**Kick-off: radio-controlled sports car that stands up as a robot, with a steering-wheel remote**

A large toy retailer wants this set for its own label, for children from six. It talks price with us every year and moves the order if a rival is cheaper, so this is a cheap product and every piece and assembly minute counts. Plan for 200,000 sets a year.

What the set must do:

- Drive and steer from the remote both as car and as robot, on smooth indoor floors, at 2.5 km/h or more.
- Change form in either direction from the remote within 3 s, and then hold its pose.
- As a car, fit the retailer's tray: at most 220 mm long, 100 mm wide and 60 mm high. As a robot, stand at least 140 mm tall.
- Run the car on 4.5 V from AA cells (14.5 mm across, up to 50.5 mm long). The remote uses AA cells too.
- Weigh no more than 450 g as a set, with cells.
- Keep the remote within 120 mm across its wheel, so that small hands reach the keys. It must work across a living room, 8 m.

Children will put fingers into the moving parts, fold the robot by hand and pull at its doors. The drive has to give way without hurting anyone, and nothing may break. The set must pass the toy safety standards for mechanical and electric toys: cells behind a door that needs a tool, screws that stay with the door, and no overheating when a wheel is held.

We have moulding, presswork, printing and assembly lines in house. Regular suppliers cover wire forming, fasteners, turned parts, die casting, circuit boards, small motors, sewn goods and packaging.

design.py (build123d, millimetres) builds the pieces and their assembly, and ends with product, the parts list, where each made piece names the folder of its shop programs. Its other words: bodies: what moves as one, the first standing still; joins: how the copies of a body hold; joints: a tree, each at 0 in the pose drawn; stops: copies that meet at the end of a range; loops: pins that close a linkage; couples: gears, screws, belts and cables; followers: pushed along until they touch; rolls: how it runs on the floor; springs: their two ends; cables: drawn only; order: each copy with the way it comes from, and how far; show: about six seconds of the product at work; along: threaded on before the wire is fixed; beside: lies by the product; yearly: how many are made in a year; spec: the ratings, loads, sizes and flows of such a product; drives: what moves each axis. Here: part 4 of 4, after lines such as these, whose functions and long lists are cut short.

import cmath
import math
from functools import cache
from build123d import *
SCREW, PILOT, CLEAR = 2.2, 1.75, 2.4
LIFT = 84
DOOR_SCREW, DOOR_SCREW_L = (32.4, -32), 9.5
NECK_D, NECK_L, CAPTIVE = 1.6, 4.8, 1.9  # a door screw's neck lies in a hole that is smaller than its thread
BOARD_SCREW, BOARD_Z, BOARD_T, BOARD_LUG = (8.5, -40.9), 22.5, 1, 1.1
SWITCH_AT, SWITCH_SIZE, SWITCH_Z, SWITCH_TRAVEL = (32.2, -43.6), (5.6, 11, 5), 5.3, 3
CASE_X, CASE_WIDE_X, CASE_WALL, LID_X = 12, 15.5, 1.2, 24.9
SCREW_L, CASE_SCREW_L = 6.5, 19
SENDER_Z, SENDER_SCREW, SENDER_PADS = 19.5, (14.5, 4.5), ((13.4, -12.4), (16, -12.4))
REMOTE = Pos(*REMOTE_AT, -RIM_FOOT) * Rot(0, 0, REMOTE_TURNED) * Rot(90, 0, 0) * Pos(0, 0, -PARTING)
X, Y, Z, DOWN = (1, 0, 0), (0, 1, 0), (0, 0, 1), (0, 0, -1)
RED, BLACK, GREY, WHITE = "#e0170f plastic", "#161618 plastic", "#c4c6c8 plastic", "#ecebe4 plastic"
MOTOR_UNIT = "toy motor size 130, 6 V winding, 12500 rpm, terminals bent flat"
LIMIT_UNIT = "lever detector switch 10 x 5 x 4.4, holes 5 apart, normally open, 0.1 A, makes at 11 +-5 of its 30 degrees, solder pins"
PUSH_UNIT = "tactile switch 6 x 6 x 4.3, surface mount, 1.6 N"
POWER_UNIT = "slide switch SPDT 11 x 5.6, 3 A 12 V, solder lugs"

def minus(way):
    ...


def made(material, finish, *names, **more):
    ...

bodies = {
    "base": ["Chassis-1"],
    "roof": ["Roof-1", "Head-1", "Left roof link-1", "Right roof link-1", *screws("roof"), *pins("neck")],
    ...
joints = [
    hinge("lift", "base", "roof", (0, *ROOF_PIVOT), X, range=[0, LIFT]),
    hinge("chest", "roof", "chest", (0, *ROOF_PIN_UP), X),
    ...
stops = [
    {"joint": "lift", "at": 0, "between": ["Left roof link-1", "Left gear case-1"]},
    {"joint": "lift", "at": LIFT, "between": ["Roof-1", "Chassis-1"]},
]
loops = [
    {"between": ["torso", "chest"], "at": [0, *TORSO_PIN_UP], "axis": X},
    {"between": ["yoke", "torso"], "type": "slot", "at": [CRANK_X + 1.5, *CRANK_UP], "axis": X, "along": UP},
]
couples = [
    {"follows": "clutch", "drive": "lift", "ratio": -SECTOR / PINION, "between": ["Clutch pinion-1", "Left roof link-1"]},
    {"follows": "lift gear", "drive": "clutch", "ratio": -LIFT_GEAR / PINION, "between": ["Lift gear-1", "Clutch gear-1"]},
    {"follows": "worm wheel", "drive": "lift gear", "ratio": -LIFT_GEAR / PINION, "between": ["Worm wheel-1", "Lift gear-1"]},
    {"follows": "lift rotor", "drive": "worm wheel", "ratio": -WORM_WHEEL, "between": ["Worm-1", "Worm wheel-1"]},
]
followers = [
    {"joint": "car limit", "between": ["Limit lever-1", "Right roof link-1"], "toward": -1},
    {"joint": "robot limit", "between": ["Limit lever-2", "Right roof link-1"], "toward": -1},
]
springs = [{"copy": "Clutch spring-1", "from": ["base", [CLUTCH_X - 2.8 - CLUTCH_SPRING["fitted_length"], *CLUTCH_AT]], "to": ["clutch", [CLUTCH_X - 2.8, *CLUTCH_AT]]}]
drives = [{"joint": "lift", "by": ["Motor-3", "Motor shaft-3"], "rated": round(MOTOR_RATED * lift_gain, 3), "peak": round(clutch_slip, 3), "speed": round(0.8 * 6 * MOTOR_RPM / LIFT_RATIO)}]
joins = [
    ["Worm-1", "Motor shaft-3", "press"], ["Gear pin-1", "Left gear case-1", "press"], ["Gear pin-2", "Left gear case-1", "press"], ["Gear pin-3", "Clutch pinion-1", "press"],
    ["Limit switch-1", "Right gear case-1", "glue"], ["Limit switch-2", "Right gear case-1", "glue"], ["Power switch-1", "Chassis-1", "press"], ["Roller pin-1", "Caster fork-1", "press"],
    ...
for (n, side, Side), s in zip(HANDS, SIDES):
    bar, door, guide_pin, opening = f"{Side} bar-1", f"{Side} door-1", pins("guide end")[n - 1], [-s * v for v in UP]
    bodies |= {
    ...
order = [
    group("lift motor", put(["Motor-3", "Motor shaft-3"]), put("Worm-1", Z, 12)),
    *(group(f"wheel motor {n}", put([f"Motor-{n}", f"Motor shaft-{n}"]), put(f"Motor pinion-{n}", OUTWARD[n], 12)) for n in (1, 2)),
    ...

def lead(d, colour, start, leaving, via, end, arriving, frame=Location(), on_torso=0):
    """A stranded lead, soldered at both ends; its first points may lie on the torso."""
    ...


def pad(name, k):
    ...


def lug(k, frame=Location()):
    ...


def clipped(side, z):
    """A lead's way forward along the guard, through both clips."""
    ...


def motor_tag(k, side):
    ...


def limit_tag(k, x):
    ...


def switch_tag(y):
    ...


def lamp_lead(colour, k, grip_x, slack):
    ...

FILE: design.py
# Car: 4.5 V from three AA cells, through the slide switch, a 0.75 A resettable fuse and a MOSFET against reversed cells.
#   Each of the three motors (0.2 A running, 0.75 A stalled) hangs on an H-bridge of MOSFETs (1.5 A) by two 0.8 leads.
#   Each wheel motor's bridge has a resettable fuse of its own, which holds 0.25 A and trips at 0.5 A, so a stall is cut off.
#   Each limit switch pulls an input of the controller low. The lift then creeps into its stop for 1 s, at a third
#   of the voltage, which is too little to slip the clutch. If the switch does not trip within 2 s, the lift
#   runs back for 0.5 s, or until the other switch trips, and stops.
#   The radio and its amplifier take 1 mA from a 2.8 V regulator of their own.
#   The lamp takes 10 mA from an output. The slide switch under the floor cuts all drives.
# Remote: 3 V from two AA cells of its own, through a 0.1 A fuse and a like MOSFET; 15 mA while a key is pressed, asleep in between.
cables = [
    lead(1, "red", lug(0), X, ((30.5, -47.2, 17.8), (31.6, -44.6, 15.5)), switch_tag(0), DOWN),
    lead(1, "red", switch_tag(SWITCH_TRAVEL), Z, ((30.6, -41.6, 20), (26.5, -43.5, 26), (22.5, -44.8, 26.5)), pad("supply", 0), DOWN),
    lead(1, "black", lug(1), minus(X), ((-30.2, -17, 18.5), (-29.6, -14.8, 21), (-26.8, -17, 22.4), (-26.6, -33, 22), (-25.6, -39.6, 18.8), (-22, -41.6, 18.2), (-16.6, -42.4, 18.6)), pad("supply", 1), Z),
    lead(0.8, "red", motor_tag(0, 1), minus(X), ((-14.5, 26.8, 13.7), (-19, 26.2, 14.5), (-26.6, 19, 17), (-26.6, 0, 21.5), *clipped(-1, 21.6), (-23.6, -44, 21.4), (-21.6, -47, 20.8)), pad("left motor", 0), Z),
    lead(
        0.8, "black", motor_tag(0, -1), Z,
        ((-11.5, 18.5, 17.5), (-13, 26, 15), (-16.5, 27.2, 14.8), (-22, 26.5, 17), (-26.6, 19, 19), (-26.6, 0, 22.5), *clipped(-1, 22.4), (-23.2, -42.4, 22.3), (-21.4, -44.4, 20.9)),
        pad("left motor", 1), Z,
    ),
    lead(0.8, "red", motor_tag(1, 1), X, ((16, 26.4, 29), (21, 24.5, 30), (26, 17, 28), (26, 0, 23), *clipped(1, 20), (23.2, -45.5, 20), (21.6, -48.8, 20.4)), pad("right motor", 0), Z),
    lead(
        0.8, "black", motor_tag(1, -1), Z,
        ((12.5, 17.5, 33.5), (13.5, 26, 30.2), (19.5, 26, 31), (26, 18, 29.5), (26, 0, 24), *clipped(1, 20.8), (22.4, -44, 21), (21, -46.6, 20.8)),
        pad("right motor", 1), Z,
    ),
    lead(
        0.8, "red", motor_tag(2, 1), X,
        ((10, 1, 4), (12.2, -1.5, 5.6), (10, -7.2, 6.6), (0, -7.6, 6.6), (-13, -7.2, 6.6), (-23, -7.2, 6.6), (-26.2, -6.5, 9), (-26.2, -5.5, 17), (-25.2, -8.5, 20.6), *clipped(-1, 20.8), (-24, -45.5, 20.5), (-21.8, -49, 20.5)),
        pad("lift motor", 0), Z,
    ),
    lead(
        0.8, "black", motor_tag(2, -1), minus(X),
        ((-10.5, 1.5, 4), (-12.5, 0, 5.5), (-13, -6, 5.6), (-19, -7, 5.6), (-24, -7.2, 5.6), (-27, -7.8, 8.5), (-26.6, -7.2, 16.5), (-25.2, -9.5, 19.6), *clipped(-1, 20), (-24.4, -47.6, 19.9), (-21.8, -51.2, 20.4)),
        pad("lift motor", 1), Z,
    ),
    lead(0.6, "yellow", limit_tag(0, -1), minus(X), ((-21, 1, 35), (-24, -2, 29), *clipped(-1, 23.1), (-22.2, -40.2, 22.4), (-21.4, -41, 19.8), (-15, -41, 19.4)), pad("car limit", 0), Z),
    lead(0.6, "black", limit_tag(0, 1), minus(X), ((-21, -2.4, 38), (-24, -5, 31), *clipped(-1, 23.7), (-21.8, -41, 23), (-21.2, -41.8, 21), (-17, -40.6, 20.4)), pad("car limit", 1), Z),
    lead(0.6, "green", limit_tag(1, -1), minus(Y), ((-13.4, -37.4, 27.5),), pad("robot limit", 0), DOWN),
    lead(0.6, "black", limit_tag(1, 1), minus(X), ((-15.8, -34.2, 32.2), (-15.8, -37.2, 28)), pad("robot limit", 1), DOWN),
    lamp_lead("red", 1, CASE_X + 1.9, (11.5, -38, 36.4)),
    lamp_lead("black", 0, CASE_X + 1.15, (11.5, -37, 35.2)),
    lead(  # the receiver's aerial leaves under the tail and ends in a loop behind the wing's left plate
        0.5, "steel", pad("aerial", 0), Z,
        ((22, -50, 27), (24.5, -42, 27.5), (26.4, -30, 24), (26.6, -15.5, 23), (27.6, -3.5, 22), (27.5, 25, 21.5), (31.5, 31, 23.5), (36, 34.5, 29), (38.5, 36, 33), (41.5, 37, 41), (41.8, 39, 46), (41.8, 42, 48), (41.8, 41.5, 50.5)),
        (41.8, 38.2, 49.6), (0, -1, -0.4),
    ),
    # the remote's leads lie in a loop, long enough to lay the shells side by side
    lead(0.6, "red", lug(2, REMOTE), X, ((29.2, -5, 17.6), (26, -12, 17), (14, -19, 12), (4, -24, 10), (-8, -22, 12), (-2, -18.5, 16), (11, -14, 16.5)), (*SENDER_PADS[0], SENDER_Z + BOARD_T / 2), Z, REMOTE),
    lead(
        0.6, "black", lug(3, REMOTE), X,
        ((29.1, 9.6, 18.4), (29.1, -4, 18.6), (26, -12, 18), (15, -20, 13), (4, -25, 11), (-9.5, -22, 13), (-2, -17.5, 17), (13.5, -14.5, 17.3)),
        (*SENDER_PADS[1], SENDER_Z + BOARD_T / 2), Z, REMOTE,
    ),
]

product = {
    "name": "Transforming radio-controlled car robot",
    "yearly": 200000,
    "pieces": {
        **made("ABS", RED, "Bonnet", "Roof", "Rear body", "Toe plate", "Left door", "Right door", "Lift key", "Aerial tip"),
        **made("ABS", BLACK, "Chassis", "Battery door", "Wing", "Head", "Torso", "Torso cover", "Chest frame", "Grille", "Left headlamp", "Right headlamp"),
        **made("ABS", BLACK, "Front wheel", "Rear wheel", "Left gear case", "Right gear case", "Remote front", "Remote back", "Remote door"),
        **made("ABS", GREY, "Forward key", "Reverse key", "Left key", "Right key"),
        **made("acetal (POM)", BLACK, "Left bar", "Right bar", "Guide link", "Left gear lid", "Right gear lid"),
        **made("acetal (POM)", GREY, "Right roof link"),
        **made("zinc (Zamak 3)", "zinc steel", "Left roof link", "Clutch pinion", "Clutch gear"),  # die-cast: they bear the clutch's slip when a hand folds the robot
        **made("acetal (POM)", WHITE, "Motor pinion", "Axle gear", "Worm", "Lift gear", "Caster roller", "Arm yoke"),
        **made("PA6", WHITE, "Wheel idler", "Worm wheel", "Caster fork"),
        **made("TPE", "black rubber", "Tyre"),
        **made("cold-heading steel C10C", "nickel", "Short pin", "Caster pin", "Long pin", "Half axle", "Gear pin", "Idler pin", "Roller pin"),
        **made("steel DC01", "nickel", "End contact", "Bridge contact"),
        **made("spring steel", "steel", "Clutch spring"),
        **made("spring steel", "blackened steel", "Arm spring"),
        **made("spring steel", "nickel", "Cell spring", "Aerial"),
        **made("FR4", "green", "Receiver board", "Sender board"),
        "Motor": {"bought": MOTOR_UNIT, "material": "steel", "finish": "zinc steel", "grams": 16.6},
        "Motor shaft": {"bought": MOTOR_UNIT, "material": "steel", "finish": "steel", "grams": 0.27},
        "Limit switch": {"bought": LIMIT_UNIT, "material": "pbt", "finish": BLACK, "grams": 0.3},
        "Limit lever": {"bought": LIMIT_UNIT, "material": "stainless steel 301", "finish": "stainless steel", "grams": 0.1},
        "Power switch": {"bought": POWER_UNIT, "material": "steel", "finish": "zinc steel", "grams": 0.8},
        "Power lever": {"bought": POWER_UNIT, "material": "acetal (POM)", "finish": BLACK, "grams": 0.06},
        "Push switch": {"bought": PUSH_UNIT, "material": "PA6", "finish": BLACK, "grams": 0.25},
        "Push button": {"bought": PUSH_UNIT, "material": "acetal (POM)", "finish": GREY, "grams": 0.025},
        "Cell": {"bought": "CELL AA", "grams": 23},
        "Lamp": {"bought": "LED 3", "finish": "clear"},
        "Screw": {"bought": f"TAPPING {SCREW}x{SCREW_L}"},
        "Case screw": {"bought": f"TAPPING {SCREW}x{CASE_SCREW_L}"},
        "Collar screw": {
            "bought": f"pan washer head tapping screw {SCREW} x {SCREW_L}", "material": "steel", "finish": "nickel", "grams": 0.35,
            "threads": [{"male": True, "d": SCREW, "pitch": -0.8, "from": [0, 0, 0], "to": [0, 0, -SCREW_L]}],
        },
        "Door screw": {
            "bought": f"captive pan head tapping screw {SCREW} x {DOOR_SCREW_L}, neck {NECK_D} x {NECK_L}", "material": "steel", "finish": "nickel", "grams": 0.33,
            "threads": [{"male": True, "d": SCREW, "pitch": -0.8, "from": [0, 0, -NECK_L], "to": [0, 0, -DOOR_SCREW_L]}],
        },
    },
    "bodies": bodies,
    "joins": joins,
    "joints": joints,
    "stops": stops,
    "loops": loops,
    "couples": couples,
    "followers": followers,
    "springs": springs,
    "drives": drives,
    "cables": cables,
    "rolls": {"along": minus(Y), "wheels": [["left wheel", "Tyre-1"], ["right wheel", "Tyre-2"], ["roller", "Caster roller-1"]]},
    "beside": ["Remote back-1", "Remote front-1"],
    "order": order,
    "show": [
        {"move": {"lift": LIFT}, "seconds": 1.5},
        {"move": {"roll": 120}, "seconds": 1.2},
        {"move": {"lift": 0}, "seconds": 1.5},
        {"light": True, "seconds": 0.6},
        {"move": {"roll": 0}, "seconds": 1.2},
    ],
    "spec": {"grams": 403, "volts": 4.5},  # an estimate: 303 for the robot and 100 for the remote, both with cells
}
